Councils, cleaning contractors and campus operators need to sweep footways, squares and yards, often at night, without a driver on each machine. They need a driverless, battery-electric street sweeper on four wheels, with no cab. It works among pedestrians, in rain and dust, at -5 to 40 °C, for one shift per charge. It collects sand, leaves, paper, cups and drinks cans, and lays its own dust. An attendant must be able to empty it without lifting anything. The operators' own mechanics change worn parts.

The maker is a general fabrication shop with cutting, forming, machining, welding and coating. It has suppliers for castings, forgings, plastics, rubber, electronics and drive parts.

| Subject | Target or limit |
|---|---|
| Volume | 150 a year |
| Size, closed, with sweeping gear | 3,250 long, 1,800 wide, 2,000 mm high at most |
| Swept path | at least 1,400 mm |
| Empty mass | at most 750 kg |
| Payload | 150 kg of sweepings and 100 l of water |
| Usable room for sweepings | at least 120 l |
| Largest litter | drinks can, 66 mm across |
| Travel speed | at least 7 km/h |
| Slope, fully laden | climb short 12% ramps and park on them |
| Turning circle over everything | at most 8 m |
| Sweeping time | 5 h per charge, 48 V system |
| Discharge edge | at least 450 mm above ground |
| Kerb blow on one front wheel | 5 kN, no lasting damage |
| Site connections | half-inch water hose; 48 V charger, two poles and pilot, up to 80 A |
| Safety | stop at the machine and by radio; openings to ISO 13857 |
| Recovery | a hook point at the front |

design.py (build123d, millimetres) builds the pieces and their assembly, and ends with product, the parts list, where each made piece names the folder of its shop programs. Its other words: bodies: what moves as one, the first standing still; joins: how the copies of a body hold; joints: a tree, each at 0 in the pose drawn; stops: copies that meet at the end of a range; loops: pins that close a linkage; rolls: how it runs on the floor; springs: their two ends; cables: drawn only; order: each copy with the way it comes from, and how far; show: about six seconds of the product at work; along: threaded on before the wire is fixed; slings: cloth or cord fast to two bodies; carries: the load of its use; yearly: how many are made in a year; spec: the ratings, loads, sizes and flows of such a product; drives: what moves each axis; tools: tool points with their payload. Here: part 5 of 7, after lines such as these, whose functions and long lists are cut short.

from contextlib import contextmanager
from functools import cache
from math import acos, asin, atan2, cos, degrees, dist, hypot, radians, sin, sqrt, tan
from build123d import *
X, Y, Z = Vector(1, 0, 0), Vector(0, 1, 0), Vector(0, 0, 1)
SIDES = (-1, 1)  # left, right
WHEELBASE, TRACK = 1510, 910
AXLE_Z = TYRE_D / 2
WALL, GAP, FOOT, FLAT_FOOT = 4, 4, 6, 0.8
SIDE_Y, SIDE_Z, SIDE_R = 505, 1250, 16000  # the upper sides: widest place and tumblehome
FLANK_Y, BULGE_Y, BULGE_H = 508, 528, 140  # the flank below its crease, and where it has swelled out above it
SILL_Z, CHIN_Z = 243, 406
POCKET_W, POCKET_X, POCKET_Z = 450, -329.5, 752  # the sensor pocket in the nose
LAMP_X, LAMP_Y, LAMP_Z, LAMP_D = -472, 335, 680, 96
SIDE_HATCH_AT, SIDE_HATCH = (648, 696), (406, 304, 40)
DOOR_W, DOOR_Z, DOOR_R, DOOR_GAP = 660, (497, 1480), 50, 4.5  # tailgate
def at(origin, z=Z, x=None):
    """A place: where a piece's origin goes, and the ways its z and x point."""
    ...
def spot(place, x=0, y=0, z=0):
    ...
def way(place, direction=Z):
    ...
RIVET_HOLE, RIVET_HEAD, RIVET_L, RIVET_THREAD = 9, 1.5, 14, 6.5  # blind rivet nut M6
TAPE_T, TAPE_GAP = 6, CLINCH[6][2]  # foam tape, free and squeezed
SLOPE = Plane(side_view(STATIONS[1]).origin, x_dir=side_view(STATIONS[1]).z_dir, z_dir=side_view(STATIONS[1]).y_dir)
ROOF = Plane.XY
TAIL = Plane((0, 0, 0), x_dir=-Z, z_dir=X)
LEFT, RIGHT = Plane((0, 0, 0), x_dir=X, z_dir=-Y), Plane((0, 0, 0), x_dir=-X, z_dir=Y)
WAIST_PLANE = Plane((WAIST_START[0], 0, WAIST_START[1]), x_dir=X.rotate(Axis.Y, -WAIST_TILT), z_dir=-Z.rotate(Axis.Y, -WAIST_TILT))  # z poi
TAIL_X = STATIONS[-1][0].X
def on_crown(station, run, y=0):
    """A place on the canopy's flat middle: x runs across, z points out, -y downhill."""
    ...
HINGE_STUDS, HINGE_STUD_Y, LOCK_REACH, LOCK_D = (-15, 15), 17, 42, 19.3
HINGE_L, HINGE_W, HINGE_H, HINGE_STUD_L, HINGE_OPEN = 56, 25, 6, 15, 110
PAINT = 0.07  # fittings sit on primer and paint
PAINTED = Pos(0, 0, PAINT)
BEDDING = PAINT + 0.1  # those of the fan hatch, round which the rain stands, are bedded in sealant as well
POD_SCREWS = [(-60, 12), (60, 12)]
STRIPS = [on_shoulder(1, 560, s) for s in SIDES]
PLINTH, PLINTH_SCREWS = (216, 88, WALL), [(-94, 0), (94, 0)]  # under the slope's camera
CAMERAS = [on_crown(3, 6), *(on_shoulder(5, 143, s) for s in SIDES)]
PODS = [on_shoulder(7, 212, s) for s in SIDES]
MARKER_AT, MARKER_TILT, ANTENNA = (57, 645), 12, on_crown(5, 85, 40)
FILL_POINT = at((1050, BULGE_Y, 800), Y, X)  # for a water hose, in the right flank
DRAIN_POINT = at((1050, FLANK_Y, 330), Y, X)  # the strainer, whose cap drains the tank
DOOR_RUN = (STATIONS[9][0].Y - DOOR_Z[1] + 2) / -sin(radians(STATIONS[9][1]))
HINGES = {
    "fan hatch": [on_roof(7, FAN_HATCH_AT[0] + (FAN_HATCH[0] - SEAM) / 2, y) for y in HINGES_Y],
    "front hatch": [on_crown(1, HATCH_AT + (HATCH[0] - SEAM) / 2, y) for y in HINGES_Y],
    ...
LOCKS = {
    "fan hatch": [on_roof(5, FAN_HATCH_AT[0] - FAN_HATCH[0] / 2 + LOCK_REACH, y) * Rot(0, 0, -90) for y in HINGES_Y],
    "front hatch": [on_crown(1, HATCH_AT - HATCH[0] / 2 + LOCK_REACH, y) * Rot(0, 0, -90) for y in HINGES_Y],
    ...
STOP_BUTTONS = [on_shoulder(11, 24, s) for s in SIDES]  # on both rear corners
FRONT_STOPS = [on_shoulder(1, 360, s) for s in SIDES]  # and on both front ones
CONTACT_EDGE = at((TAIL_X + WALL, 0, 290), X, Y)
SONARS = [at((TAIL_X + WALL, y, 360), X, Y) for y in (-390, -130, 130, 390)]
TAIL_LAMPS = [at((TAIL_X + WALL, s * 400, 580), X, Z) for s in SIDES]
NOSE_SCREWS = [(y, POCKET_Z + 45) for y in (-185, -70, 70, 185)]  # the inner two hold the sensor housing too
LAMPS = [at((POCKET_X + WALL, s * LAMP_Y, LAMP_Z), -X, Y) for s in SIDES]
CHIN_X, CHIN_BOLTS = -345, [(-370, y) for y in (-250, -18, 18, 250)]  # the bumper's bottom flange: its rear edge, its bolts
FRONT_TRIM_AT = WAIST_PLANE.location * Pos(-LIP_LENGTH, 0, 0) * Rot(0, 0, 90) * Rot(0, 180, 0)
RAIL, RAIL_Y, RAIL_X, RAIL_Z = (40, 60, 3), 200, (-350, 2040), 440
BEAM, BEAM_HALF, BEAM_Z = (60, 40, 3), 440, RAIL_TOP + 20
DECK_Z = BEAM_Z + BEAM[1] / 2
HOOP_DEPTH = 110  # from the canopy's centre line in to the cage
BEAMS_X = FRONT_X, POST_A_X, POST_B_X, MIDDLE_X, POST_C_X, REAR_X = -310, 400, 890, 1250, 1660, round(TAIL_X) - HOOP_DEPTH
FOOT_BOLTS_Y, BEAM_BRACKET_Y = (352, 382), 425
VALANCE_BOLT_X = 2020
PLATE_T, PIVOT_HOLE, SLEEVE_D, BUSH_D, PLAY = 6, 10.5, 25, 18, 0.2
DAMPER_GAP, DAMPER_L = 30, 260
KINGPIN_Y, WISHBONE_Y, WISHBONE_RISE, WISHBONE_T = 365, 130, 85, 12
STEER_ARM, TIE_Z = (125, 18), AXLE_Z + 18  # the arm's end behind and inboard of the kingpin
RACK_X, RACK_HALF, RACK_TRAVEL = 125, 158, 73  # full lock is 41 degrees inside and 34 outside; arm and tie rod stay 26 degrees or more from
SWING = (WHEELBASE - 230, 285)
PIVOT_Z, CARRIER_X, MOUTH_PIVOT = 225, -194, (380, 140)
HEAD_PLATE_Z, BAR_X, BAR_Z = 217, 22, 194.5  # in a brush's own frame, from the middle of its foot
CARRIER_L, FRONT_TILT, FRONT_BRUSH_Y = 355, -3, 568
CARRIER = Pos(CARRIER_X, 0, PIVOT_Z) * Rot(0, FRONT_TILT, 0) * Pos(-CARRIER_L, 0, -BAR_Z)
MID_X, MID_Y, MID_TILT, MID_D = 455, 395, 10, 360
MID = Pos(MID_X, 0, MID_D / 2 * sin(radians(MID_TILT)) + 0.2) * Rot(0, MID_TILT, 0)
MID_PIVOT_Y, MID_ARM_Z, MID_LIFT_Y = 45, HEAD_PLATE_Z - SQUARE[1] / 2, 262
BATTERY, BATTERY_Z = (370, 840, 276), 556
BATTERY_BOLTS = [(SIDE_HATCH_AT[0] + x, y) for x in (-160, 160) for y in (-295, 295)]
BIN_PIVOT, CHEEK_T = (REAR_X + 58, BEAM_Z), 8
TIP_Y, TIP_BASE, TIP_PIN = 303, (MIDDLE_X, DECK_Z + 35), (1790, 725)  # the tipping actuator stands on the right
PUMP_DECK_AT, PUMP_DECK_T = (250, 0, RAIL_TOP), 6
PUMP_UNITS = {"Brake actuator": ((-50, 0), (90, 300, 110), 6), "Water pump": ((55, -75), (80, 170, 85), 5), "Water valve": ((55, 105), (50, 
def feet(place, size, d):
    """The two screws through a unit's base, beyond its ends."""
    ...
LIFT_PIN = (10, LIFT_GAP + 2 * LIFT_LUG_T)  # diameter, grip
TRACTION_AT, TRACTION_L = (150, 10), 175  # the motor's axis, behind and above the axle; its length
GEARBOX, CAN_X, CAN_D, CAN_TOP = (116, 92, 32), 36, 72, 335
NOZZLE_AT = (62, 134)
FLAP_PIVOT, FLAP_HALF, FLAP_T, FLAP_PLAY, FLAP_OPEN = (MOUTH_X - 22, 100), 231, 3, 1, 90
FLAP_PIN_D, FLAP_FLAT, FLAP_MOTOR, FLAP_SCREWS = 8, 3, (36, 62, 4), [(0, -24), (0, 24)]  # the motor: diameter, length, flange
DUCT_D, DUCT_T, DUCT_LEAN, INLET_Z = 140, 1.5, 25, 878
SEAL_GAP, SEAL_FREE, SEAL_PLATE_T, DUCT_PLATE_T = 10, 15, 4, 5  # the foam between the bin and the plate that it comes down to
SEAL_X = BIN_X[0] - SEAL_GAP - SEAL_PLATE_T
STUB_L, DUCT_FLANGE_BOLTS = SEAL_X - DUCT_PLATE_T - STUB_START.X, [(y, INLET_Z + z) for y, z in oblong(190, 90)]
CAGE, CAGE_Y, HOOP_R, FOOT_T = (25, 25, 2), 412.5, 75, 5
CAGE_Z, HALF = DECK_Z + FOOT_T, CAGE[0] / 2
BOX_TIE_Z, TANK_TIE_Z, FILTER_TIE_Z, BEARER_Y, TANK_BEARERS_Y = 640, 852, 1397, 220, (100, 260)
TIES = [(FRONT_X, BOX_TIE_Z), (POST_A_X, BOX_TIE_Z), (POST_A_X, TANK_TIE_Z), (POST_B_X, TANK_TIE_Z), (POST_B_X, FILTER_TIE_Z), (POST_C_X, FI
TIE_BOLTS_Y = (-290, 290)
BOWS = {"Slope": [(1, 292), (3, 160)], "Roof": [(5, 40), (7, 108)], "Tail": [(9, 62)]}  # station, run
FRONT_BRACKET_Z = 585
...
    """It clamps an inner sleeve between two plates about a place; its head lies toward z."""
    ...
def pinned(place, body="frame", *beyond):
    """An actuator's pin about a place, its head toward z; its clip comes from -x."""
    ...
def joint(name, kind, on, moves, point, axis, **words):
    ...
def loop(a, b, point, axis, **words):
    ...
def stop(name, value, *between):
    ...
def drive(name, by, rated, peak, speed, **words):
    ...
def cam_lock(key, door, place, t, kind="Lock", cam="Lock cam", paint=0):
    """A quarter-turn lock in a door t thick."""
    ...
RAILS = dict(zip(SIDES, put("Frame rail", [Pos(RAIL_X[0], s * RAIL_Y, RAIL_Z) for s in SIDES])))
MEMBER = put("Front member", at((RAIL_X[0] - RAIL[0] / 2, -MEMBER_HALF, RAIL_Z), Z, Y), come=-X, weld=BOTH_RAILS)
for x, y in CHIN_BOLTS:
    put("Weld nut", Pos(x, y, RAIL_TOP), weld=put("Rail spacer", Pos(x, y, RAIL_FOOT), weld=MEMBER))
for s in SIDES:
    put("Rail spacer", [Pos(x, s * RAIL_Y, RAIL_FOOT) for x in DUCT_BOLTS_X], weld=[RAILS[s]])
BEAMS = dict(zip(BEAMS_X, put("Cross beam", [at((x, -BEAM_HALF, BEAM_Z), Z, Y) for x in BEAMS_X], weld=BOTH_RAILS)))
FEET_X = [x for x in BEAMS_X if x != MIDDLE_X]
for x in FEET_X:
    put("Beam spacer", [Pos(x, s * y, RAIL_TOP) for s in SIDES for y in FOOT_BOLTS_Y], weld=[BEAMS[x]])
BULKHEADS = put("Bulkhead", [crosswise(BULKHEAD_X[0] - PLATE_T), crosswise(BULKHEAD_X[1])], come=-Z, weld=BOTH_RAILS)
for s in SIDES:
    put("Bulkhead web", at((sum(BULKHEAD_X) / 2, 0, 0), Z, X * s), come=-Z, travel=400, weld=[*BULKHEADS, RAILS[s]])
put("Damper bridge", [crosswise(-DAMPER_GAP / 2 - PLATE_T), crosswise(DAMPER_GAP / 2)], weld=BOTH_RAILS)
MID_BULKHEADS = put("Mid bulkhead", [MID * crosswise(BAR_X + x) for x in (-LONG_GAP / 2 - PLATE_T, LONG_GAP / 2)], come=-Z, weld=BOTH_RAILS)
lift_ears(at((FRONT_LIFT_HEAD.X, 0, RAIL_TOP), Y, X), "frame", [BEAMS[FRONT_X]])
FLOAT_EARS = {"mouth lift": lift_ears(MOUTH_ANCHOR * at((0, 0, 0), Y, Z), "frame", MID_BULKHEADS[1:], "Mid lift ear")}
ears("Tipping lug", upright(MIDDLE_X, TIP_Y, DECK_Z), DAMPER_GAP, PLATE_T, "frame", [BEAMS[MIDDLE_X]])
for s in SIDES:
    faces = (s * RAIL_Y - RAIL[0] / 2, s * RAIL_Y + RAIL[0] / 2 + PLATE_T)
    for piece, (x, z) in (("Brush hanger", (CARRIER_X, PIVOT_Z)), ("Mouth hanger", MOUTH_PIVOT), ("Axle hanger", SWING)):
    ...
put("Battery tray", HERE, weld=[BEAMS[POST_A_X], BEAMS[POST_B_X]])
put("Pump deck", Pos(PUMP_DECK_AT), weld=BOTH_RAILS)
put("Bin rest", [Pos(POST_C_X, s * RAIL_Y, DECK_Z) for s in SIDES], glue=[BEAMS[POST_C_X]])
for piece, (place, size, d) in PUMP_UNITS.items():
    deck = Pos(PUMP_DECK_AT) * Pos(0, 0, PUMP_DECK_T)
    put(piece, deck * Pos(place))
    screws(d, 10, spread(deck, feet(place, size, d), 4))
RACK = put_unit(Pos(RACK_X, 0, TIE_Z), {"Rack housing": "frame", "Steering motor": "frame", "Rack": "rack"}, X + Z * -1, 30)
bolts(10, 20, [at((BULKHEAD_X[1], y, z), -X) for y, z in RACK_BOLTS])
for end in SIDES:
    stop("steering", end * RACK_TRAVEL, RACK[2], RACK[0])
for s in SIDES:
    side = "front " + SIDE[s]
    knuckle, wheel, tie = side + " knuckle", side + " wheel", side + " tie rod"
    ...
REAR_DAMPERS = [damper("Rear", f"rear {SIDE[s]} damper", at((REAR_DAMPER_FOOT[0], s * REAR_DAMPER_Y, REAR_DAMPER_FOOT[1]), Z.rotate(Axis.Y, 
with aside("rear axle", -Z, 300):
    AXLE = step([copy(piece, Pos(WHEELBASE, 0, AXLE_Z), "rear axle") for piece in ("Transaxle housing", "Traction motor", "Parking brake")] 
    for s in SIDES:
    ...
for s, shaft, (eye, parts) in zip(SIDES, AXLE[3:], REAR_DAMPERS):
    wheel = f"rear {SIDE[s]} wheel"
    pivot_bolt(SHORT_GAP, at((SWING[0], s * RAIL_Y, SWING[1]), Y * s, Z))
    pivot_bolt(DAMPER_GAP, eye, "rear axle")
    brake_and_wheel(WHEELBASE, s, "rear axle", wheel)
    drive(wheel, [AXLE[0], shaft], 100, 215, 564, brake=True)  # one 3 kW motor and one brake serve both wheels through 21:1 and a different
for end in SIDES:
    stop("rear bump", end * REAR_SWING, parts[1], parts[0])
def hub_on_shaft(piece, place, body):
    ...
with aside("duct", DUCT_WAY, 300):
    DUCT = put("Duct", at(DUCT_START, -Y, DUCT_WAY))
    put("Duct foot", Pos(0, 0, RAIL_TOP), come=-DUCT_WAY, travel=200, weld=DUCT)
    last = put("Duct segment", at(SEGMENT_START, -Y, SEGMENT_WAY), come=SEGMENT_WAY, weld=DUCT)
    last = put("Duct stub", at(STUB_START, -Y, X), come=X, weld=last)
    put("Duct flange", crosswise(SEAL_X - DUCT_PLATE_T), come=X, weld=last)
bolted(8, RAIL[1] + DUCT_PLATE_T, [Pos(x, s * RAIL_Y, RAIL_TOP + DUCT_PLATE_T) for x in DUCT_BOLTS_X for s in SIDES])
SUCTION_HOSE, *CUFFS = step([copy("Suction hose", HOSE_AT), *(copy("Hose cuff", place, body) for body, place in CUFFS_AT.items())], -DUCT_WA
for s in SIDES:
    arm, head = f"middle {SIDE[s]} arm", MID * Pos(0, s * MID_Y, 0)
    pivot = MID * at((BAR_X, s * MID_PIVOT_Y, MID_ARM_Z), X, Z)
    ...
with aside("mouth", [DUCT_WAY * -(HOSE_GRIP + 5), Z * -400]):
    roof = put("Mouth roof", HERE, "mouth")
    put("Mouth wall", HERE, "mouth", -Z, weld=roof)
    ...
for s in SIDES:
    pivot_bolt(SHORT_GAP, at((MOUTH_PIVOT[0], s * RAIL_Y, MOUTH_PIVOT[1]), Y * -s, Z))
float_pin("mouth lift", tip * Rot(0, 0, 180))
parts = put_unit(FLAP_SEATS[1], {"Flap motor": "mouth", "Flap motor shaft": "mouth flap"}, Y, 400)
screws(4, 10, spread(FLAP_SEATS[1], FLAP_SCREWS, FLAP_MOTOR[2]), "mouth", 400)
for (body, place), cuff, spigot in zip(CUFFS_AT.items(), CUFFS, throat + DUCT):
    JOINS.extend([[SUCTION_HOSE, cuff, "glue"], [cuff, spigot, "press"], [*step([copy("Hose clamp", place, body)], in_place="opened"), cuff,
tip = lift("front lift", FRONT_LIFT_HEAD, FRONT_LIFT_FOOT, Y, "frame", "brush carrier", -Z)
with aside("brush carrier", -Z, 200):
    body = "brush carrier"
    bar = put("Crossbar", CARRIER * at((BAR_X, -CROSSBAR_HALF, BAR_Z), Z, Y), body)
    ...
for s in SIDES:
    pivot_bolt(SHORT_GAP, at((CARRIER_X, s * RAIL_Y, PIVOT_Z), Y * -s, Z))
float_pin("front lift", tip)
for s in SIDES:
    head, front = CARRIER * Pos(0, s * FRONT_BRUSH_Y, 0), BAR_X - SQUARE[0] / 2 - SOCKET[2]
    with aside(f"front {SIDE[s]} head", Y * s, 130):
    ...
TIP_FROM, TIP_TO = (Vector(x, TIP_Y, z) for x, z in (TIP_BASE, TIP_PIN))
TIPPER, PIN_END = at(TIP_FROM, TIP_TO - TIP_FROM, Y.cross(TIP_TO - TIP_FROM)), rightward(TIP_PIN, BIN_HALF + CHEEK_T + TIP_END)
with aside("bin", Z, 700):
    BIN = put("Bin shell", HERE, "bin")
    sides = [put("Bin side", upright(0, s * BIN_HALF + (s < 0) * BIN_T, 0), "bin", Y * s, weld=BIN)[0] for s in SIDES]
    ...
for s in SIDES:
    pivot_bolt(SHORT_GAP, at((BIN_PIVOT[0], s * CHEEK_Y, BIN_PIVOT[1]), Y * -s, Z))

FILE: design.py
pivot_bolt(DAMPER_GAP, rightward(TIP_BASE, TIP_Y))
TAILGATE_OPEN = {"tailgate lock 1": 90, "left strut": STRUT_RUN}
joint("bin", "hinge", "frame", "bin", (BIN_PIVOT[0], 0, BIN_PIVOT[1]), Y)
joint("tip eye", "hinge", "frame", "tip case", TIP_FROM, Y)
joint("tip", "slide", "tip case", "tip rod", TIP_FROM, TIP_TO - TIP_FROM, range=[0, TIP_STROKE], after=TAILGATE_OPEN)
loop("tip rod", "bin", TIP_TO, Y)
drive("tip", TIP_PARTS, 4500, 5400, 12, brake=True)  # a full bin asks 2800 N. Its screw locks itself
joint("dump door", "hinge", "bin", "dump door", DUMP_HINGES[0].position, -Y, range=[0, DUMP_OPEN], after={**TAILGATE_OPEN, **{key: 90 for key in DUMP_KEYS}}, holds_by="load")
stop("dump door", 0, *DUMP_SEAL, *frame)
stop("dump door", DUMP_OPEN, DUMP_HINGE[1], *frame)

# ---- Battery and cage
put("Battery", Pos(SIDE_HATCH_AT[0], 0, BATTERY_Z))
bolts(8, 16, [at((x, y, BATTERY_Z - 3), -Z) for x, y in BATTERY_BOLTS])
with aside("cage", Z, 1000):
    HOOPS = dict(zip(SIDES, put("Cage hoop", [Pos(0, s * CAGE_Y, 0) for s in SIDES])))
    LEGS = {}
    for s in SIDES:
        LEGS.update({(FRONT_X, s): HOOPS[s], (REAR_X, s): HOOPS[s]})
        for x, piece in zip(POSTS, ("Nose post", "Front post", "Middle post", "Rear post")):
            LEGS[x, s] = put(piece, at((x, s * CAGE_Y, post_foot(x)), Y, Z), come=Y * s, weld=[HOOPS[s]])[0]
        for x in FEET_X:
            put("Cage foot", at((x, 0, DECK_Z), Z, X * s), come=-Z, weld=[LEGS[x, s]])
    TIE_NAMES = [put("Cage tie", at((x, HALF - CAGE_Y, z), Z, Y), come=-X, weld=[LEGS[x, s] for s in SIDES])[0] for x, z in TIES]
    BOX_BEARERS = put("Box bearer", [Pos(FRONT_X + HALF, s * BEARER_Y, BOX_TIE_Z) for s in SIDES], weld=TIE_NAMES[:2])
    put("Tank bearer", [Pos(POST_A_X + HALF, s * y, TANK_TIE_Z) for s in SIDES for y in TANK_BEARERS_Y], weld=TIE_NAMES[2:4])
    for s in SIDES:
        rail = put("Tank bearer", Pos(POST_A_X + HALF, s * CAGE_Y, TANK_RAIL_Z), come=Y * s, weld=[LEGS[POST_A_X, s], LEGS[POST_B_X, s]])
        put("Strap pad", at((TANK_AT[0], s * (CAGE_Y - HALF), TANK_RAIL_Z), Y * -s, X), come=Y * -s, glue=rail)
    GROMMETS = {put("Nose plate", crosswise(POCKET_X + WALL), come=-X, weld=HOOPS.values())[0]: crosswise(POCKET_X + WALL, 0, POCKET_Z + 45)}
    put("Socket plate", upright(0, -CAGE_Y - HALF, 0), come=-Y, weld=[LEGS[POST_C_X, -1]])
    GATE_HINGE = on_crown(9, DOOR_RUN) * Rot(0, 0, 180)
    tie = put("Cage tie", GATE_HINGE * at((0, HINGE_TIE, -HOOP_DEPTH), Z, way(GATE_HINGE.inverse(), Y)) * Pos(HALF - CAGE_Y, 0, 0), come=way(GATE_HINGE), weld=HOOPS.values())
    put("Hinge carrier", GATE_HINGE, come=way(GATE_HINGE), weld=tie)
    for s, pod in zip(SIDES, PODS):
        GROMMETS[put("Pod bracket", pod, come=Y * s, weld=[HOOPS[s]])[0]] = under([pod * Pos(0, 14)], WALL + BOND)[0]
        lift_ears(GATE_HINGE * at((s * STRUT_Y, RIB_TOP, -HOOP_DEPTH), X, Z), "frame", tie, "Strut lug")
for wall, place in GROMMETS.items():
    put("Grommet", place, come=way(place, -Z), travel=20, snap=[wall])
for x in FEET_X:
    for s in SIDES:
        bolted(8, FOOT_T + BEAM[1], [Pos(x, s * y, CAGE_Z) for y in FOOT_BOLTS_Y], come=[Z * 62, X * (80 if x == POST_B_X else -80), Y * s * 200])
TIE_NUTS = [Pos(x, y, z + HALF) for x, z in TIES[2:] for y in TIE_BOLTS_Y]  # four for the tank's straps, four for the fan's deck
for k, place in enumerate(TIE_NUTS):
    rivet_nut(place, TIE_NAMES[2 + k // 2])
BOX_NUTS = [Pos(BOX_X + x, y, BOX_TIE_Z + HALF) for x, y in BOX_BOLTS]
for place in BOX_NUTS:
    rivet_nut(place, BOX_BEARERS[place.position.Y > 0])
CHARGE = upright(SOCKET_AT[0], -CAGE_Y - HALF - SOCKET_PLATE_T, SOCKET_AT[1])
socket = put("Charge socket", CHARGE, come=-Y)
screws(5, 10, spread(CHARGE, CHARGE_SCREWS, 5))
put("Socket cap", CHARGE, come=-Y, travel=20, snap=socket)
SOUNDER = at((POCKET_X + WALL, 0, SOUNDER_Z), -X)
put("Sounder", SOUNDER, come=-X, travel=40)
put("Switch nut", under([SOUNDER], 3), come=X, travel=30)
KEY_SWITCH = CHARGE * Pos(0, KEY_RISE)
parts = put_unit(KEY_SWITCH, {"Key switch": "frame", "Switch key": "key"}, -Y)
put("Switch nut", under([KEY_SWITCH], SOCKET_PLATE_T), come=Y, travel=45)
joint("key", "hinge", "frame", "key", KEY_SWITCH.position, Y, range=[0, 90], holds_by=parts[::-1])

# ---- Water tank
with aside("tank", Z, 900):
    tank = put("Water tank", Pos(TANK_AT))
    put("Tank outlet", Pos(TANK_AT) * Pos(TANK_OUTLET), come=-Z, weld=tank)
    put("Filler cap", Pos(TANK_AT) * Pos(FILLER_X, 0, TANK[2] + FILLER_H), travel=400, snap=tank)
for s, y in zip(SIDES, TIE_BOLTS_Y):
    with aside(SIDE[s] + " strap", [Z * 400, X * -200, Z * 400]):
        strap = put("Tank strap", Pos(TANK_AT) * Pos(0, y))
        for middle, inward in ((Z * (TANK[2] + TANK_GAP), -Z), *[(X * k * (TANK[0] / 2 + TANK_GAP) + Z * TANK[2] / 2, X * -k) for k in SIDES]):
            put("Strap pad", Pos(TANK_AT) * at(middle + Y * y, inward, Y.cross(inward)), come=inward, travel=40, glue=strap)
into_rivet_nuts(STRAP_T, TIE_NUTS[:2], [Z * 30, X * -200, Z * 600])
into_rivet_nuts(STRAP_T, TIE_NUTS[2:4], [Z * 30, X * 100, Z * 700])

# ---- Control box
BOX_AT, MOUNT, ENTRY_AT = Pos(BOX_X, 0, BOX_Z), Pos(BOX_X, 0, MOUNT_Z), crosswise(BOX_X + BOX[0] / 2, 0, BOX_Z + ENTRY_Z)
with aside("control box", Z, 900):
    trough = put("Box trough", BOX_AT)
    put("Box front", BOX_AT * crosswise(-BOX[0] / 2), weld=trough, travel=200)
    back = put("Box back", BOX_AT * crosswise(BOX[0] / 2 - BOX_T), weld=trough, travel=200)
put("Entry grommet", under(spread(ENTRY_AT, ENTRY_HOLES), 0), come=X, travel=10, snap=back)
with aside("mounting plate", Z, 900):
    put("Mounting plate", BOX_AT * Pos(0, 0, BOX_T))
    for piece, (size, places) in UNITS.items():
        put(piece, spread(MOUNT, places))
    screws(4, 8, spread(MOUNT, [p for size, places in UNITS.values() for place in places for p in feet(place, size, 4)], 3.5))
    board = MOUNT * Pos(BOARD_AT)
    put("Standoff", spread(board, BOARD_HOLES))
    put("Controller board", board * Pos(0, 0, STANDOFF_H))
    screws(3, 6, spread(board, BOARD_HOLES, STANDOFF_H + BOARD_T))
into_rivet_nuts(MOUNT_T + BOX_T, BOX_NUTS)
VENTS_AT = {s: BOX_AT * at((x, s * BOX[1] / 2, z), Y * s, X) for s, (x, z) in VENTS.items()}
for s, piece in zip(SIDES, ("Exit filter", "Filter fan")):
    put(piece, VENTS_AT[s], come=Y * s, travel=50, snap=trough)
lid = sealed_cover("Box lid", "Lid seal", BOX_AT * Pos(0, 0, BOX[2]) * Rot(0, 0, 90), LID_T, [(y, x) for x, y in LID_SCREWS], trough, [Z * 900])
for y in COVERS_Y:
    sealed_cover("Box cover", "Cover seal", BOX_AT * Pos(0, y, BOX[2] + TAPE_GAP + LID_T), LID_T, COVER_KNOBS, lid, Z, knobs=True)

# ---- Fan
FAN = Pos(FAN_X, 0, FAN_Z)
FAN_FACE = FAN * Pos(0, 0, SCROLL_H + 2 * PLATE_T)
FAN_HUB = FAN_FACE * Pos(0, 0, -38)
with aside("fan deck", Z, 900):
    deck = put("Fan deck", Pos(0, 0, AIR_BOX_Z[1]))
    box = put("Air box", Pos(0, 0, AIR_BOX_Z[0]), come=-Z, weld=deck)
    box += put("Air box floor", Pos(0, 0, AIR_BOX_Z[0] - AIR_BOX_T), come=-Z, weld=box)
    back = put("Seal plate", crosswise(SEAL_X), come=-Z, weld=deck + box)
    scroll = put("Fan scroll", FAN, weld=deck)
    scroll += put("Diffuser wall", FAN * Pos(TONGUE) * Rot(0, 0, DIFFUSER_ANGLE) * Rot(90, 0, 0), weld=deck)
    put("Inlet ring", FAN, weld=deck)
    across_outlet = OUTLET[1] - OUTLET[0]
    put("Outlet guard", FAN * at((OUTLET[0] + OUTLET[1]) / 2 + Z * SCROLL_H / 2, across_outlet.cross(Z), across_outlet) * Pos(0, 0, -1), weld=deck)
    put("Scroll top", FAN * Pos(0, 0, SCROLL_H), weld=scroll)
    standard("Clinch nut", "CLINCH M6", [crosswise(SEAL_X + SEAL_PLATE_T, y, z) for y, z in DUCT_FLANGE_BOLTS], "frame", 10, press=back)
    for piece, z in (("Inlet seal", INLET_Z), ("Port seal", PORT_Z)):
        put(piece, crosswise(SEAL_X + SEAL_PLATE_T, 0, z), come=X, glue=back)
into_rivet_nuts(AIR_BOX_T, TIE_NUTS[4:])
for s in SIDES:
    bolts(6, 16, [at((SEAL_X - DUCT_PLATE_T, y, z), -X) for y, z in DUCT_FLANGE_BOLTS if y * s > 0], come=[X * -20, Y * s * 500])
with aside("fan", Z, 400):
    put("Fan flange", FAN_FACE * Pos(0, 0, -PLATE_T))
    FAN_DRIVE = step([copy("Fan motor", FAN_FACE), copy("Fan motor shaft", FAN_HUB, "fan")])
    bolts(6, 16, under(spread(FAN_FACE, FAN_MOTOR_BOLTS), PLATE_T))
    hub_on_shaft("Impeller", FAN_HUB, "fan")
bolts(6, 12, spread(FAN_FACE, FAN_BOLTS))
joint("fan", "hinge", "frame", "fan", FAN_HUB.position, Z)
drive("fan", FAN_DRIVE, 4.3, 6, 24000)  # 1.8 kW at 4000 rpm; 0.45 m3/s at 2.55 kPa take 1.7 kW


# ---- Skin
def skin_bracket(place, depth, wall, past=-Z):
    """A bracket whose pad's outer face is the place; its rivet nut sits so deep under that face, in a wall. Gives the pad."""
    flange, nut = place * Pos(0, 0, -PAD[2]), place * at((-RIVET_HEAD, 0, -depth), X)
    rivet_nut(nut, wall)
    bracket = put("Skin bracket", flange, come=way(place, X), travel=30)
    into_rivet_nuts(BRACKET_T, [nut], [way(place, X) * 60, past * 70, way(place) * 200])
    return put("Bracket pad", flange * Pos(PAD_X, 0), come=way(place), travel=20, glue=bracket)


def flank_bracket(x, face, z, s, wall, bolt_y=CAGE_Y, half=HALF):
    y = (BULGE_Y if x < MIDDLE_X else FLANK_Y) - WALL
    return skin_bracket(at((x + face * (half + RIVET_HEAD), s * y, z), Y * s, X * face), y - bolt_y, wall, Z)


def side_bracket(x, face, z, s):
    centre, bolt = (Vector(x + face * (HALF + RIVET_HEAD), s * y, height) for y, height in ((SIDE_Y - SIDE_R, SIDE_Z), (CAGE_Y, z)))
    place = at(centre + (bolt - centre).normalized() * (SIDE_R - WALL), bolt - centre, X * face)
    return skin_bracket(place, (place.position - bolt).length, LEGS[x, s])


def tailgate_frame(leaf):
    """Two ribs and two bars, with straps for the hinges and the lock; rubber pads bond it to the skin."""
    pads = put("Rib pad", [Pos(0, s * RIB_Y, 0) for s in SIDES], "tailgate", -X, glue=leaf)
    with aside("tailgate frame", -X):
        ribs = put("Tailgate rib", Pos(0, -RIB_Y, 0), "tailgate")
        top, foot = (put("Tailgate bar", at(spot(place, z=-RIB_DEPTH) + Y * (RIB[0] / 2 - RIB_Y), way(place), Y), "tailgate", Y, weld=ribs) for place in (on_crown(9, DOOR_RUN + RIB_TOP + RIB[0] / 2), at((TAIL_X, 0, RIB_FOOT_Z + RIB[0] / 2), X)))
        ribs += put("Tailgate rib", Pos(0, RIB_Y, 0), "tailgate", Y, weld=top + foot)
        put("Hinge strap", HINGES["tailgate"], "tailgate", way(GATE_HINGE), weld=top)
        put("Lock strap", LOCKS["tailgate"][0] * Rot(0, 0, 90), "tailgate", X, weld=foot)
    JOINS.extend([rib, pad, "glue"] for rib, pad in zip(ribs, pads))


def door(name, piece, frame, wall, film=PAINT):
    """A door in its panel and its seal, on stud hinges, shut by cam locks against bonded strikers."""
    out, gate = way(LOCKS[name][0]), frame is TAIL
    strikers = put("Striker", [lock * Pos(0, 0, -WALL - BOND - STRIKER_T) for lock in LOCKS[name]], come=-out, travel=20, glue=wall)
    put(piece + " seal", frame.location, come=frame.z_dir, travel=20, glue=wall)
    leaf = put(piece, frame.location, name, frame.z_dir, 60)
    if gate:
        tailgate_frame(leaf)
    colour = "Silver" if frame is LEFT else "Black"
    for hinge in HINGES[name]:
        leaves = put_unit(hinge * Pos(0, 0, film), {colour + " frame leaf": "frame", colour + " door leaf": name}, way(hinge), 20)
    if gate:
        nuts(5, under([hinge * Pos(x, -HINGE_STUD_Y) for hinge in HINGES[name] for x in HINGE_STUDS], WALL + STRAP_PLATE_T), name)
    else:
        for y, body in ((HINGE_STUD_Y, "frame"), (-HINGE_STUD_Y, name)):
            backs = under([hinge * Pos(0, y) for hinge in HINGES[name]], WALL)
            put("Hinge backing", backs, body, way(backs[0]), 12)
            nuts(5, [back * Pos(x, 0, BACKING_T) for back in backs for x in HINGE_STUDS], body)
    after = {cam_lock(f"{name} lock {k}", name, lock, WALL + gate * STRAP_PLATE_T, "Latch" if frame is SLOPE else "Lock", paint=film): 90 for k, lock in enumerate(LOCKS[name], 1)}
    axis = spot(HINGES[name][0], z=film + HINGE_H), way(HINGES[name][0], -X)
    if gate:  # its gas springs hold it up, and end its swing
        joint(name, "hinge", "frame", name, *axis)
    else:
        joint(name, "hinge", "frame", name, *axis, range=[0, HINGE_OPEN], after=after, holds_by=leaves[::-1])
        stop(name, 0, leaf[0], strikers[0])
        stop(name, HINGE_OPEN, *leaves[::-1])
    return leaf


def stuck(piece, place, wall, body="frame"):
    return put(piece, place, body, way(place), 30, glue=wall)


def camera(place, wall):
    place = place * PAINTED
    housing = stuck("Camera housing", place, wall)
    put("Camera", place * CAMERA_IN, come=way(place * CAMERA_IN), travel=40, glue=housing)


def sensor_carrier(name, piece, place, side_screws):
    """The carrier of a sensor housing, with a clinch nut behind each screw."""
    with aside(name, way(place)):
        channel = put(piece, place)
        for side in (side_screws[:2], side_screws[2:]):
            standard("Small clinch nut", "CLINCH M5", under([place * screw for screw in side], SHELL + CARRIER_T), "frame", 10, press=channel)


def sensor_housing(name, piece, place, lidar, side_screws):
    """A shell with its lidar and hood goes over the carrier, and is screwed to its flanges."""
    eye = place * lidar
    with aside(name, way(place)):
        housing = put(piece, place)
        put("Lidar", eye, come=way(eye), travel=20)
        bolted(5, LIDAR_FOOT + SHELL, spread(eye, LIDAR_BOLTS, LIDAR_FOOT))
        put("Lidar hood", eye, come=way(eye), travel=60, glue=housing)
    for side in (side_screws[:2], side_screws[2:]):
        screws(5, 10, [place * screw for screw in side])


with aside("nose", -X, 200):
    NOSE_NAME = put("Nose", SLOPE.location)
    STRIPS_UNDER = {"Slope": put("Nose strip", HERE, come=-SLOPE.z_dir, glue=NOSE_NAME)}
bolted(6, WALL + 3, [at((POCKET_X, y, z), -X) for y, z in NOSE_SCREWS[::3]], nut_come=[X * 80, Z * 400])
sensor_carrier("nose carrier", "Nose carrier", NOSE_BOX_AT, NOSE_BOX_SCREWS)
bolted(6, CARRIER_T + WALL + 3, [at((POCKET_X - CARRIER_T, y, z), -X) for y, z in NOSE_SCREWS[1:3]], nut_come=[X * 80, Z * 400])
for s, lamp in zip(SIDES, LAMPS):
    parts = put_unit(lamp, {"Lamp body": "frame", "Lamp ring": "frame", "Lamp lens": "frame"}, -X, 200)
    screws(5, 12, under(spread(lamp, [(x, 0) for x in LAMP_SCREWS]), 3), travel=100)
    put("Lamp bezel", at(spot(lamp, z=BEZEL_START), -Y.rotate(Axis.X, -s * BEZEL_ROLL), -X), come=-X, travel=120, glue=parts[:1])
BOW_PADS = {}
for piece, bows in BOWS.items():
    for bow in bows:
        place, seats = on_crown(*bow), {s: at(bow_bolt(*bow) + Y * s * (CAGE_Y + HALF), Y * s) for s in SIDES}
        for s, seat in seats.items():
            rivet_nut(seat, HOOPS[s])
        strap = put("Canopy bow", place, come=[way(place, Y) * 100, way(place) * 150] if piece == "Slope" else way(place))
        BOW_PADS.setdefault(piece, []).extend(put("Bow pad", place * Pos(0, 0, -WALL - BEAD), come=way(place), glue=strap))
        for seat in seats.values():
            into_rivet_nuts(BRACKET_T, [seat])
FLANK_PADS, SIDE_PADS, VALANCE_PADS = {}, {}, []
for s in SIDES:
    FLANK_PADS[s] = flank_bracket(FRONT_X, 1, FRONT_BRACKET_Z, s, HOOPS[s]) + [name for x in (MIDDLE_X, REAR_X) for name in flank_bracket(x, -1, BEAM_Z, s, BEAMS[x], BEAM_BRACKET_Y, BEAM[0] / 2)]
    FLANK_PADS[s] += [name for x, (_, face, low, _) in POSTS.items() for z in low for name in flank_bracket(x, face, z, s, LEGS[x, s])]
    SIDE_PADS[s] = [name for x, (_, face, _, high) in POSTS.items() for z in high for name in side_bracket(x, face, z, s)]
    VALANCE_PADS += skin_bracket(at((TAIL_X, s * (RAIL_Y + RAIL[0] / 2 + RIVET_HEAD), RAIL_Z), X, Y * s), TAIL_X - VALANCE_BOLT_X, RAILS[s])

with aside("tail", [way(GATE_HINGE) * 20, X * 200]):
    TAIL_NAME = put("Tail", TAIL.location)
    gate = door("tailgate", "Tailgate", TAIL, TAIL_NAME)
    STRIPS_UNDER["Roof"] = put("Tail strip", HERE, come=-Z, travel=30, glue=TAIL_NAME)
    for s, button in zip(SIDES, STOP_BUTTONS):
        put("Stop button", button, come=way(button), travel=60)
        put("Switch nut", under([button], WALL), come=way(button, -Z), travel=60)
    DOOR_SENSOR, DOOR_MAGNET = (at((TAIL_X - WALL, -90, DOOR_Z[0] + z), -X, Y) for z in (-14, 18))
    put("Door sensor", DOOR_SENSOR, come=-X, glue=TAIL_NAME)
    put("Door magnet", DOOR_MAGNET, "tailgate", -X, glue=gate)
    for s in SIDES:
        name, foot, tip = SIDE[s] + " strut", Vector(STRUT_FOOT.X, s * STRUT_Y, STRUT_FOOT.Y), Vector(RIB_PIN.X, s * STRUT_Y, RIB_PIN.Y)
        parts = put_unit(at(foot, tip - foot, Y.cross(tip - foot)), {"Strut tube": name, "Strut rod": name + " rod"}, -X)
        pinned(at(tip + Y * s * (4.1 - LIFT_PIN[1] / 2), Y * s, X), "tailgate")
        joint(name + " eye", "hinge", "frame", name, foot, Y)
        joint(name, "slide", name, name + " rod", foot, tip - foot, range=[0, STRUT_RUN], after={"tailgate lock 1": 90}, holds_by=parts[::-1])
        loop(name + " rod", "tailgate", tip, Y)

JOINS.append([TAIL_NAME[0], BOW_PADS["Tail"][0], "glue"])
nuts(5, under([hinge * Pos(x, HINGE_STUD_Y) for hinge in HINGES["tailgate"] for x in HINGE_STUDS], WALL + STRAP_PLATE_T), come=[way(GATE_HINGE) * -200, Z * 400])
for s in SIDES:
    pinned(at((STRUT_FOOT.X, s * STRUT_Y, STRUT_FOOT.Y), Y * s, Z))

with aside("roof", Z, 200):
    ROOF_NAME = put("Roof", ROOF.location)
    door("fan hatch", "Fan hatch", ROOF, ROOF_NAME, BEDDING)
    STRIPS_UNDER["Slope"] += put("Roof strip", HERE, come=-Z, travel=30, glue=ROOF_NAME)
    stuck("Antenna", ANTENNA * PAINTED, ROOF_NAME)
    for place in CAMERAS[1:]:
        camera(place, ROOF_NAME)
JOINS.extend([ROOF_NAME[0], other, "glue"] for other in BOW_PADS["Roof"] + STRIPS_UNDER["Roof"])
for s, pod in zip(SIDES, PODS):
    sensor_carrier(SIDE[s] + " pod carrier", "Pod carrier", pod, POD_SIDE_SCREWS)
    bolted(6, CARRIER_T + WALL + BOND + 3, spread(pod, POD_SCREWS, CARRIER_T), nut_come=[way(pod) * -45, X * -70, Z * -110, Y * s * 300])
    sensor_housing(SIDE[s] + " pod", "Roof pod", pod, POD_LIDAR, POD_SIDE_SCREWS)

with aside("slope", SLOPE.z_dir, 200):
    SLOPE_NAME = put("Slope", SLOPE.location)
    door("front hatch", "Front hatch", SLOPE, SLOPE_NAME)
    plinth = put("Camera plinth", CAMERAS[0] * PAINTED, come=way(CAMERAS[0]), travel=20)
    screws(5, 16, spread(CAMERAS[0] * PAINTED, PLINTH_SCREWS, PLINTH[2]))
    nuts(5, under(spread(CAMERAS[0], PLINTH_SCREWS), WALL))
    SLOPE_CAMERA = CAMERAS[0] * Pos(0, 0, PAINT + PLINTH[2])
    camera(SLOPE_CAMERA, plinth)
    for place in STRIPS:
        stuck("Strip lamp", place, SLOPE_NAME)
    for button in FRONT_STOPS:
        put("Stop button", button, come=way(button), travel=60)
        put("Switch nut", under([button], WALL), come=way(button, -Z), travel=60)
JOINS.extend([SLOPE_NAME[0], other, "glue"] for other in BOW_PADS["Slope"] + STRIPS_UNDER["Slope"])
sensor_housing("nose sensor", "Nose housing", NOSE_BOX_AT, NOSE_LIDAR, NOSE_BOX_SCREWS)

with aside("valance", X, 200):
    VALANCE_NAME = put("Valance", TAIL.location)
    for piece, places in (("Sonar", SONARS), ("Tail lamp", TAIL_LAMPS), ("Contact edge", CONTACT_EDGE)):
        put(piece, places, come=X, travel=30, glue=VALANCE_NAME)
JOINS.extend([VALANCE_NAME[0], other, "glue"] for other in VALANCE_PADS + TAIL_NAME)
for s, frame in zip(SIDES, (LEFT, RIGHT)):
    side = SIDE[s].capitalize()
    with aside(SIDE[s] + " side", Y * s, 200):
        upper = put(side + " side", frame.location)
        eave = put(side + " eave seal", frame.location, come=Y * -s, travel=20, glue=upper)
    JOINS.extend([upper[0], pad, "glue"] for pad in SIDE_PADS[s])  # like the flank, it comes off with its brackets, which are unbolted from inside; a wire cuts the seal
    JOINS.extend([eave[0], other, "glue"] for other in NOSE_NAME + SLOPE_NAME + ROOF_NAME + TAIL_NAME)
    with aside(SIDE[s] + " flank", Y * s, 200):
        flank = put(side + " flank", frame.location)
        stuck("Side marker", at((MARKER_AT[0], s * BULGE_Y, MARKER_AT[1]), Y * s, X.rotate(Axis.Y, -MARKER_TILT)), flank)
        put(side + " trim", HERE, come=Y * s, travel=40, glue=flank)
        put(side + " waist seal", frame.location, come=Y * -s, travel=40, glue=flank)
        if s < 0:
            door("side hatch", "Side hatch", LEFT, flank)
            door("flap", "Flap", LEFT, flank)
        else:
            put("Fill coupling", FILL_POINT, come=Y, travel=50)
            put("Switch nut", under([FILL_POINT], WALL), come=-Y, travel=50)
            put_unit(DRAIN_POINT, {"Strainer body": "frame", "Strainer cap": "frame"}, Y)
            put("Strainer nut", under([DRAIN_POINT], WALL), come=-Y)
    JOINS.extend([flank[0], pad, "glue"] for pad in FLANK_PADS[s])
with aside("bumper", -X, 300):
    bumper = put("Bumper", WAIST_PLANE.location)
    put("Front trim", FRONT_TRIM_AT, come=-WAIST_PLANE.x_dir, glue=bumper)
put("Chin spacer", spread(HERE, CHIN_BOLTS, CHIN_Z), come=-Z, travel=20)
with aside("tow bracket", -X, 200):
    bar = put("Tow bracket", Pos(0, 0, CHIN_Z - TOW_T))
    nose = put("Tow nose", HERE, weld=bar)
    put("Tow cheek", [upright(0, y, 0) for y in (TOW_CHEEK_T - TOW_HALF, TOW_HALF)], weld=bar + nose)
put("Large washer", [at((x, y, CHIN_Z), -Z) for x, y in CHIN_BOLTS[::3]], come=-Z, travel=20)
bolts(8, 80, [at((x, y, CHIN_Z - 3), -Z) for x, y in CHIN_BOLTS[::3]])
bolts(8, 90, [at((x, y, CHIN_Z - TOW_T), -Z) for x, y in CHIN_BOLTS[1:3]])


# ================================================================ Cables, hoses and brake lines

CABLES = []
LEAD, POWER, HOSE, LINE = "black rubber", "orange rubber", "blue rubber", "black rubber"
LANE_X, LANE_Z, CROSS_Z, UNDER_BOX_Z, UNDER_Z = 350, 535, 610, 639, 440  # behind the control box, under the battery, over the pumps, under the box, under the beams


def cable(d, finish, *corners):
    """A run through corners, each bent at three and a half diameters. A corner that rides on a body is (body, point)."""
    corners = [(c[0], Vector(c[1])) if isinstance(c, tuple) and isinstance(c[0], str) else ("frame", Vector(c)) for c in corners]
    legs = [b - a for (_, a), (_, b) in zip(corners, corners[1:])]
    through = [(*corners[0], legs[0])]
    for (body, p), before, after in zip(corners[1:], legs, legs[1:]):
        cut = max(1, 3.5 * d * tan(radians(before.get_angle(after)) / 2))
        through += [(body, p - before.normalized() * cut, before), (body, p + after.normalized() * cut, after)]
    through.append((*corners[-1], legs[-1]))
    CABLES.append({"d": d, "finish": finish, "through": [[body, xyz(p), xyz(v.normalized())] for body, p, v in through]})


def terminal(unit, x=0, y=0, n=0):
    """A point on top of a unit in the control box, or on a plug of the board."""
    if unit == "Board":
        return spot(MOUNT * Pos(BOARD_AT), *BOARD_PLUGS[x], STANDOFF_H + BOARD_T)
    size, places = UNITS[unit]
    return spot(MOUNT * Pos(places[n]), x, y, size[2])


def jumper(d, a, b, finish=LEAD):
    """An arch between two terminals inside the box."""
    top = max(a.Z, b.Z) + 3.5 * d + 8
    cable(d, finish, a, (a.X, a.Y, top), (b.X, b.Y, top), b)


def out_of_box(start, hole, straight=24):
    """From a terminal through a grommet in the back of the box: the lower row is 0 to 18 from the left, the upper 19 to 37 and 46, and 38 to 45 lie under them."""
    end = spot(ENTRY_AT, *ENTRY_HOLES[hole])
    return [start, (start.X, start.Y, end.Z), (end.X - straight, end.Y, end.Z), (LANE_X, end.Y, end.Z)]


def downward(start, hole, y, z):
    run = out_of_box(start, hole)
    return [*run, (LANE_X, run[-1][1], CROSS_Z), (LANE_X, y, CROSS_Z), (LANE_X, y, z)]


def upward(start, hole, z):
    run = out_of_box(start, hole)
    return [*run, (LANE_X, run[-1][1], z)]


def forward(start, hole, y):
    """Under the box and between its bearers, which leaves its lid free."""
    return [*upward(start, hole, UNDER_BOX_Z), (270, y, UNDER_BOX_Z), (-235, y, UNDER_BOX_Z)]


def to_roof(start, hole, y):
    return [*upward(start, hole, 1270), (820, y, 1535)]


def riding(body, place, *points):
    return [(body, spot(place, *p)) for p in points]


def behind(place, *points):
    return [spot(place, *p) for p in points]


# Rails. 48 V: battery with its 150 A slow fuse, main contactor, traction controller (150 A peak) and the fuse box's bus bar (130 A).
#   Charging: a port of the battery's own, with an 80 A fuse. Its protection circuit closes it only while the socket's pilot reports a charger.
#   Both converters are fed ahead of the contactor through fuses of their own, and turned on by the key switch. Each of their loads has a way in the low-voltage fuse box.
#   12 V, 30 A: computer and cameras, switch and lidars, router, brake actuator, safety relay, stop receiver, contactor coil.
#   24 V, 20 A: filter fan; controller board (lifts and flap 13 A; pump, valve, shaker, lamps and sounder 6 A, each behind a fuse on the board).
# Traction motor, its encoder, spring brake and differential lock: traction controller. The lock's coil is wired to the brake's, so that both close together. Steering, fan and the four side brushes: a motor drive each, hall leads in the same cable.
# Tipping actuator: its own drive, fed by the fuse box, led over CAN as the last node of the bus, and freed by an output of the safety relay.
# Lifts and the mouth's flap: the board's five bridges; each runs to one of its limit switches, and a lift's slot does the rest. Pump, valve, shaker, lamps, sounder: the board's switches.
# Sonars, tank level, bin level and steering angle: the board's inputs. Lidars: switch. Cameras: computer.
# The safety relay reads all four stop buttons, the contact edge, the stop receiver, the computer's watchdog and, through the switch, the protective fields of the three lidars.
#   A stop drops the contactor, the relay of the board's bridges and the safe-torque-off inputs of all eight drives, and the spring brake closes; lamps, sounder and computer stay on.
#   The tailgate's switch has an input of its own. An open tailgate drops the bridges and, by two channels, the torque of traction, steering, brushes and fan, and sets the brake; the contactor stays shut.
#   The tipping actuator has torque only while the tailgate is open and a key of the stop receiver's handset is held.
# Sweeping takes 2.8 kW with the fan at full speed (fan 1.9, brushes 0.4, traction 0.3, the rest 0.2): nine tenths of the battery's 16 kWh last 5.1 h.
# A cable holds all the cores of its load. The plugs at its ends and the ties that hold it to the tubes are left off
MASTER, PUMP, VALVE = (Vector(PUMP_DECK_AT) + Vector(*place, PUMP_DECK_T) for place, _, _ in PUMP_UNITS.values())
PLUG = Vector(SIDE_HATCH_AT[0] - 110, -BATTERY[1] / 2 - 18, BATTERY_Z + 90)
for d, finish, start, hole, x, z in ((12, POWER, terminal("Contactor", 0, -12), 0, -20, 10), (12, LEAD, terminal("Traction controller", -20, -55), 1, -20, -10), (6, LEAD, terminal("Board", "bms"), 19, 0, 14)):
    run = out_of_box(start, hole) if d < 12 else [start + Z * d / 2, *out_of_box(start, hole, 4 * d)[2:]]  # the thick ones lie flat on their lugs
    cable(d, finish, *run, (LANE_X, -485, PLUG.Z + z + 30), PLUG + Vector(x, -47, z), PLUG + Vector(x, 0, z))
CHARGE_PLUG = PLUG + X * 220
for d, finish, x, z in ((12, POWER, -12, -10), (12, LEAD, 12, 10), (5, LEAD, 0, 24)):
    lane = 660 + 1.5 * z
    cable(d, finish, *behind(CHARGE, (x, z - 6, -45), (x, z - 6, -95)), (1660, -337, lane), (940, -350, lane), (940, -485, lane), CHARGE_PLUG + Vector(0, -47, 0.7 * z), CHARGE_PLUG + Z * 0.7 * z)
jumper(12, terminal("Contactor", 0, 12), terminal("Traction controller", -20, 10), POWER)
jumper(10, terminal("Contactor", -14, 12), terminal("Fuse box", 10, 30), POWER)
jumper(5, terminal("Contactor", -14, -12), terminal("Fuse box", 24, -14), POWER)
cable(4, LEAD, *out_of_box(terminal("Converter 12 V", 0, 30), 17), (LANE_X, 200, 690), (LANE_X, 200, CROSS_Z), (LANE_X, -372, CROSS_Z), (LANE_X, -372, LANE_Z + 13), (1000, -372, LANE_Z + 13), (1200, -350, SOCKET_AT[1] + KEY_RISE), *behind(KEY_SWITCH, (0, 0, -80), (0, 0, -40)))
jumper(10, terminal("Traction controller", -45, -55), terminal("Fuse box", 10, -35))
for n in range(6):
    jumper(8, terminal("Fuse box", -20, 10 * n - 30), terminal("Motor drive", -12, -20, n), POWER)
    jumper(4, terminal("Motor drive", -12, 20, n - 1) if n else terminal("Board", "can"), terminal("Motor drive", -12, 28, n))
jumper(4, terminal("Motor drive", -12, 20, 5), terminal("Traction controller", -45, 55))
for n in range(6):  # safe torque off: both channels are looped from drive to drive, and the traction controller has its own lead
    jumper(5, terminal("Motor drive", 20, 30, n - 1) if n else terminal("Safety relay", -10, -10), terminal("Motor drive", 20, -30, n))
jumper(5, terminal("Safety relay", -10, 10), terminal("Traction controller", -45, 30))
LOW = "Low-voltage fuse box"
for converter in ("Converter 24 V", "Converter 12 V"):
    jumper(7, terminal("Fuse box", 14, -14), terminal(converter, 14, -30))
    jumper(8, terminal(converter, 14, 30), terminal(LOW, 18, -25 if "12" in converter else 25))
for n, unit in enumerate(("Computer", "Ethernet switch", "Router", "Safety relay", "Stop receiver")):
    jumper(5, terminal(LOW, -18, 12 * n - 34), terminal(unit, 40, -10))
for a, b in (("Safety relay", "Contactor"), ("Safety relay", "Stop receiver"), ("Safety relay", "Ethernet switch"), ("Safety relay", "Computer"), ("Computer", "Ethernet switch"), ("Ethernet switch", "Router"), ("Converter 12 V", "Converter 24 V")):
    jumper(5, terminal(a, 14, -12), terminal(b, 14, 12))
for d, unit, plug in ((8, LOW, "supply"), (5, "Computer", "computer"), (5, "Safety relay", "gate")):
    jumper(d, terminal(unit, -14, 0), terminal("Board", plug))
start, end = terminal(LOW, -18, 30), spot(VENTS_AT[1], 30, 0, -45)
cable(4, LEAD, start, (start.X, start.Y, end.Z), (start.X - 40, end.Y - 25, end.Z), end - Y * 25, end)

for k in range(4):
    d, y, lane = (10 if k < 3 else 6), -120 + 30 * k, -338 - 14 * k
    end = [(WHEELBASE + 60, y, 316), (WHEELBASE + TRACTION_AT[0] - 30, y, 316)] if k < 3 else [(WHEELBASE + 20, y, 280), (WHEELBASE + 94, y, 280)]
    run = downward(terminal("Traction controller", -5 + 5 * k, -30 + 26 * k), 2 + k, lane, LANE_Z)
    cable(d, POWER if k < 3 else LEAD, *run, (1270 + 16 * k, lane, LANE_Z), (1345 + 16 * k, -310, LANE_Z), (1345 + 16 * k, -310, 370), (1345 + 16 * k, y, 370), *[("rear axle", p) for p in end])
cable(6, LEAD, *downward(terminal("Board", "mouth"), 14, 290, UNDER_Z), (470, 316, UNDER_Z), (710, 316, UNDER_Z), (710, 316, 380), (710, 38, 380), *riding("mouth lift case", PLACES["Lift housing"][2], (0, 38, 145), (0, 38, 104)))
cable(9, LEAD, *downward(terminal("Motor drive", 12, 0, 2), 11, 245, 400), (290, 245, 365), (290, 140, 365), (LANE_X + 25, 120, 313), (LANE_X + 25, 48, 313), (RACK_X + 205, 48, 313))
cable(5, LEAD, *downward(terminal("Board", "steer"), 12, 232, 390), (300, 232, 390), (RACK_X + 24, 140, 390), (RACK_X + 24, 0, 390), (RACK_X + 24, 0, TIE_Z + 113))
for piece, hole, plug, y in (("Water pump", 9, "pump", 50), ("Brake actuator", 10, "brake", 40), ("Water valve", 13, "valve", -25)):
    place, size, _ = PUMP_UNITS[piece]
    top = Vector(PUMP_DECK_AT) + Vector(place[0], place[1] + y, PUMP_DECK_T + size[2])
    run = out_of_box(terminal("Board", plug), hole)
    cable(6, LEAD, *run, (LANE_X, run[-1][1], CROSS_Z), (top.X, top.Y, CROSS_Z), top)
run = out_of_box(terminal(LOW, 0, -34), 38)
cable(8, LEAD, *run, (LANE_X, run[-1][1], CROSS_Z + 14), (MASTER.X, 70, CROSS_Z + 14), MASTER + Vector(0, 70, 110))
front_lift = PLACES["Lift housing"][3]
cable(6, LEAD, *forward(terminal("Board", "front"), 43, 70), (-235, 70, 300), *riding("front lift case", front_lift, (0, 38, 140), (0, 38, 104)))
outlet, (feed, draw) = spot(Pos(TANK_AT) * Pos(TANK_OUTLET), OUTLET_ARM, 0, -OUTLET_DROP), (spot(DRAIN_POINT, *tail, -STRAINER_L - 22) for tail in STRAINER_TAILS)
cable(18, HOSE, outlet, outlet - Z * 110, (feed.X, 280, 590), (feed.X, 280, feed.Z), feed)
cable(8, HOSE, draw, draw - Y * 80, (draw.X, draw.Y - 80, 420), (960, 305, 454), (354, 305, 454), (354, 305, 545), (385, 200, 545), PUMP + Vector(80, 55, 60), PUMP + Vector(37, 55, 60))
cable(8, HOSE, PUMP + Vector(0, 85, 45), VALVE + Vector(0, -45, 45))
CAP_AT = Pos(TANK_AT) * Pos(FILLER_X, 0, TANK[2] + FILLER_H)
fill, overflow = (spot(CAP_AT, *tail, 34) for tail in CAP_TAILS)
cable(16, HOSE, *behind(FILL_POINT, (0, 0, -40), (0, 0, -190)), (960, 338, 1340), (fill.X, fill.Y, 1340), fill)
cable(14, HOSE, overflow, overflow + Z * 52, (600, 120, overflow.Z + 52), (945, 270, overflow.Z + 52), (945, 270, 360))  # it runs out under the chassis
cable(4, LEAD, *upward(terminal("Board", "level"), 44, 1275), spot(CAP_AT, *CAP_PROBE, 45), spot(CAP_AT, *CAP_PROBE, 14))
cable(4, LEAD, *forward(terminal("Board", "horn"), 40, 40), (-235, 40, SOUNDER_Z), *behind(SOUNDER, (0, 0, -60), (0, 0, -22)))
for s, k in zip(SIDES, (0, 1)):
    middle, front, side = MID * Pos(0, s * MID_Y, 0), CARRIER * Pos(0, s * FRONT_BRUSH_Y, 0), SIDE[s]
    arm, nozzle = f"middle {side} arm", (NOZZLE_AT[0], -s * NOZZLE_AT[1])
    cable(8, LEAD, *downward(terminal("Motor drive", 12, 0, (1, 0)[k]), (7, 16)[k], s * 322, 410), *riding(arm, middle, (-10, -s * 78, 300), (CAN_X, -s * 72, 290), (CAN_X, -s * CAN_D / 2, 290)))
    cable(6, LEAD, *downward(terminal("Board", "mid" + side), (8, 15)[k], s * MID_LIFT_Y, UNDER_Z), *riding(f"middle {side} lift case", PLACES["Lift housing"][k], (0, 38, 145), (0, 38, 104)))
    cable(8, LEAD, *forward(terminal("Motor drive", 12, 0, (3, 5)[k]), (22, 34)[k], s * 150), (-235, s * 150, 570), (-255, s * 250, 540), (-255, s * 250, 300), *riding("brush carrier", CARRIER, (250, s * 224, 181), (54, s * 224, 181), (54, s * 460, 181), (54, s * 490, 195), (54, s * (FRONT_BRUSH_Y - GEARBOX[1] / 2), 195)))
    ports = [VALVE + Vector(x, 15 + 12 * s, 60) for x in (-12, 12)]
    cable(6, HOSE, ports[1], ports[1] + Z * 55, (330, s * 236, 589), (330, s * 236, 395), (420, s * 298, 395), (590, s * 298, 395), *riding(arm, middle, (*nozzle, 290), (*nozzle, HEAD_PLATE_Z + 26)))
    cable(6, HOSE, ports[0], ports[0] + Z * 45, (262, s * 190, 579), (130, s * 190, 500), (80, s * 110, 500), (-245, s * 110, 500), (-262, s * 268, 500), (-262, s * 268, 310), *riding("brush carrier", CARRIER, (250, s * 222, 205), (75, s * 222, 205), (75, s * 380, 215)), *riding("brush carrier", front, (NOZZLE_AT[0], -s * 185, 268), (*nozzle, 268), (*nozzle, HEAD_PLATE_Z + 26)))
    caliper = [(-92, s * 350, 60), (-92, s * 430, 60), (-92, s * 430, 36)]
    along_arm = riding(f"front {side} upper arm", HERE, (-95, s * 165, 335), (-52, s * 255, 325), (-48, s * 325, 345), (-48, s * 335, 410))
    pigtail = riding(f"front {side} knuckle", Pos(0, s * KINGPIN_Y, AXLE_Z), (15, s * 10, 185), (15, s * 14, 125), (-92, s * 12, 115), (-92, s * 12, 60))  # a slack turn over the kingpin
    cable(5, LINE, MASTER + Vector(-42, 85 + 20 * s, 60), MASTER + Vector(-90, 85 + 20 * s, 60), (70, s * 90, 515), (-145, s * 90, 515), (-145, s * WISHBONE_Y, 460), (-145, s * WISHBONE_Y, 365), (-130, s * 165, 335), *along_arm, *pigtail, *riding(f"front {side} knuckle", Pos(0, 0, AXLE_Z), *caliper[1:]))
    port = MASTER + Vector(10, 105 + 20 * s, 110)
    cable(5, LINE, port, port + Z * 36, (300, s * 392, 620), (340, s * 392, 546), (1110, s * 392, 546), (1190, s * 318, 546), (1190, s * 318, SWING[1]), (SWING[0], s * 322, SWING[1]), *riding("rear axle", Pos(WHEELBASE, 0, AXLE_Z), *caliper))
    lamp, strip, pod, eye = LAMPS[k], STRIPS[k], PODS[k], CAMERAS[k + 1]
    cable(4, LEAD, *forward(terminal("Board", "head"), (21, 35)[k], s * 185), (-235, s * 185, LAMP_Z), *behind(lamp, (0, 0, -60), (0, 0, 1)))
    cable(4, LEAD, *upward(terminal("Board", side), (20, 36)[k], 1100), (250, s * 370, 1100), *behind(strip, (0, 2.3, -70), (0, 2.3, 0)))
    cable(4, LEAD, *behind(strip, (0, -2.3, 0), (0, -2.3, -70)), (MARKER_AT[0], s * 380, 900), (MARKER_AT[0], s * 380, MARKER_AT[1]), (MARKER_AT[0], s * BULGE_Y, MARKER_AT[1]))
    cable(7, LEAD, *to_roof(terminal("Ethernet switch", 30, 20 * s), (23, 33)[k], s * 300), *behind(pod, (0, 14, -90), (0, 14, 32)), spot(pod * POD_LIDAR))
    cable(4, LEAD, *to_roof(terminal("Computer", 30, 50 + 10 * s), (24, 32)[k], s * 320), *behind(eye, (0, 14, -50), (0, 14, 0)), spot(eye * CAMERA_IN, z=-CAMERA_L))
cable(4, LEAD, *upward(terminal("Computer", 30, 70), 28, 1200), *behind(SLOPE_CAMERA, (0, 14, -50), (0, 14, 3)), spot(SLOPE_CAMERA * CAMERA_IN, z=-CAMERA_L))
cable(7, LEAD, *forward(terminal("Ethernet switch", 30, 0), 27, 0), (-235, 0, spot(NOSE_BOX_AT).Z), *behind(NOSE_BOX_AT, (0, 0, -45), (0, 0, 28)), *behind(NOSE_BOX_AT * NOSE_LIDAR, (0, 0, -35), (0, 0, 0)))
cable(5, LEAD, *to_roof(terminal("Router", 30, 0), 29, 30), *behind(ANTENNA, (0, 0, -60), (0, 0, 0)))
cable(12, LEAD, *to_roof(terminal("Motor drive", 12, 0, 4), 26, -40), (1020, 0, 1570), (FAN_X - 66, 0, 1570))
for d, plug, hole, shift, end in ((6, "shaker", 41, 0, [*behind(SHAKER_ENTRY, (0, 0, 26), (0, 0, -40)), (1420, 235, 1110), (1500, 100, 1192), (FILTER_X - 25, 40, 1192)]), (4, "bin", 39, 8, behind(LEVEL_SENSOR, (0, 0, 36), (0, 0, 16)))):
    # the bin's leads pass over along its pivot's axis, so that tipping only twists them
    x, z = BIN_PIVOT[0], BIN_PIVOT[1] + shift
    over = [(1920, 356 + shift, LANE_Z), (1920, 356 + shift, 385), (1920, 40, 385), (x + shift, 40, 385), (x + shift, 40, z)]
    on_bin = [(x, 160 - shift, z), (x, 160 - shift, 533), (1590, 160 - shift, 533), (end[0].X, 248, 565), *end]
    cable(d, LEAD, *downward(terminal("Board", plug), hole, 356 + shift, LANE_Z), *over, *[("bin", p) for p in on_bin])

for d, start, hole, y, z, shift in ((10, terminal("Fuse box", 24, 10), 6, 333, LANE_Z, 0), (4, terminal("Traction controller", -45, 65), 30, 333, LANE_Z - 12, -12), (5, terminal("Safety relay", -30, 0), 37, 343, LANE_Z - 12, 12)):  # the tipping actuator's supply, CAN and safe torque off
    cable(d, LEAD, *downward(start, hole, y, z), (1000, y, z), (1180, 333, 640 + shift), *riding("tip case", TIPPER, (-135, 30 + shift, 280), (-62, shift, 280), (-62, shift, 230)))
to_flap = riding("mouth", HERE, (470, 232, 152), (590, 232, 152), (FLAP_PIVOT[0], 280, 160), (FLAP_PIVOT[0], 280, FLAP_PIVOT[1] + FLAP_MOTOR[0] / 2))
cable(5, LEAD, *upward(terminal("Board", "flap"), 45, 420), (MOUTH_PIVOT[0], 262, 380), (MOUTH_PIVOT[0], 262, MOUTH_PIVOT[1]), *to_flap)
left, right = STOP_BUTTONS
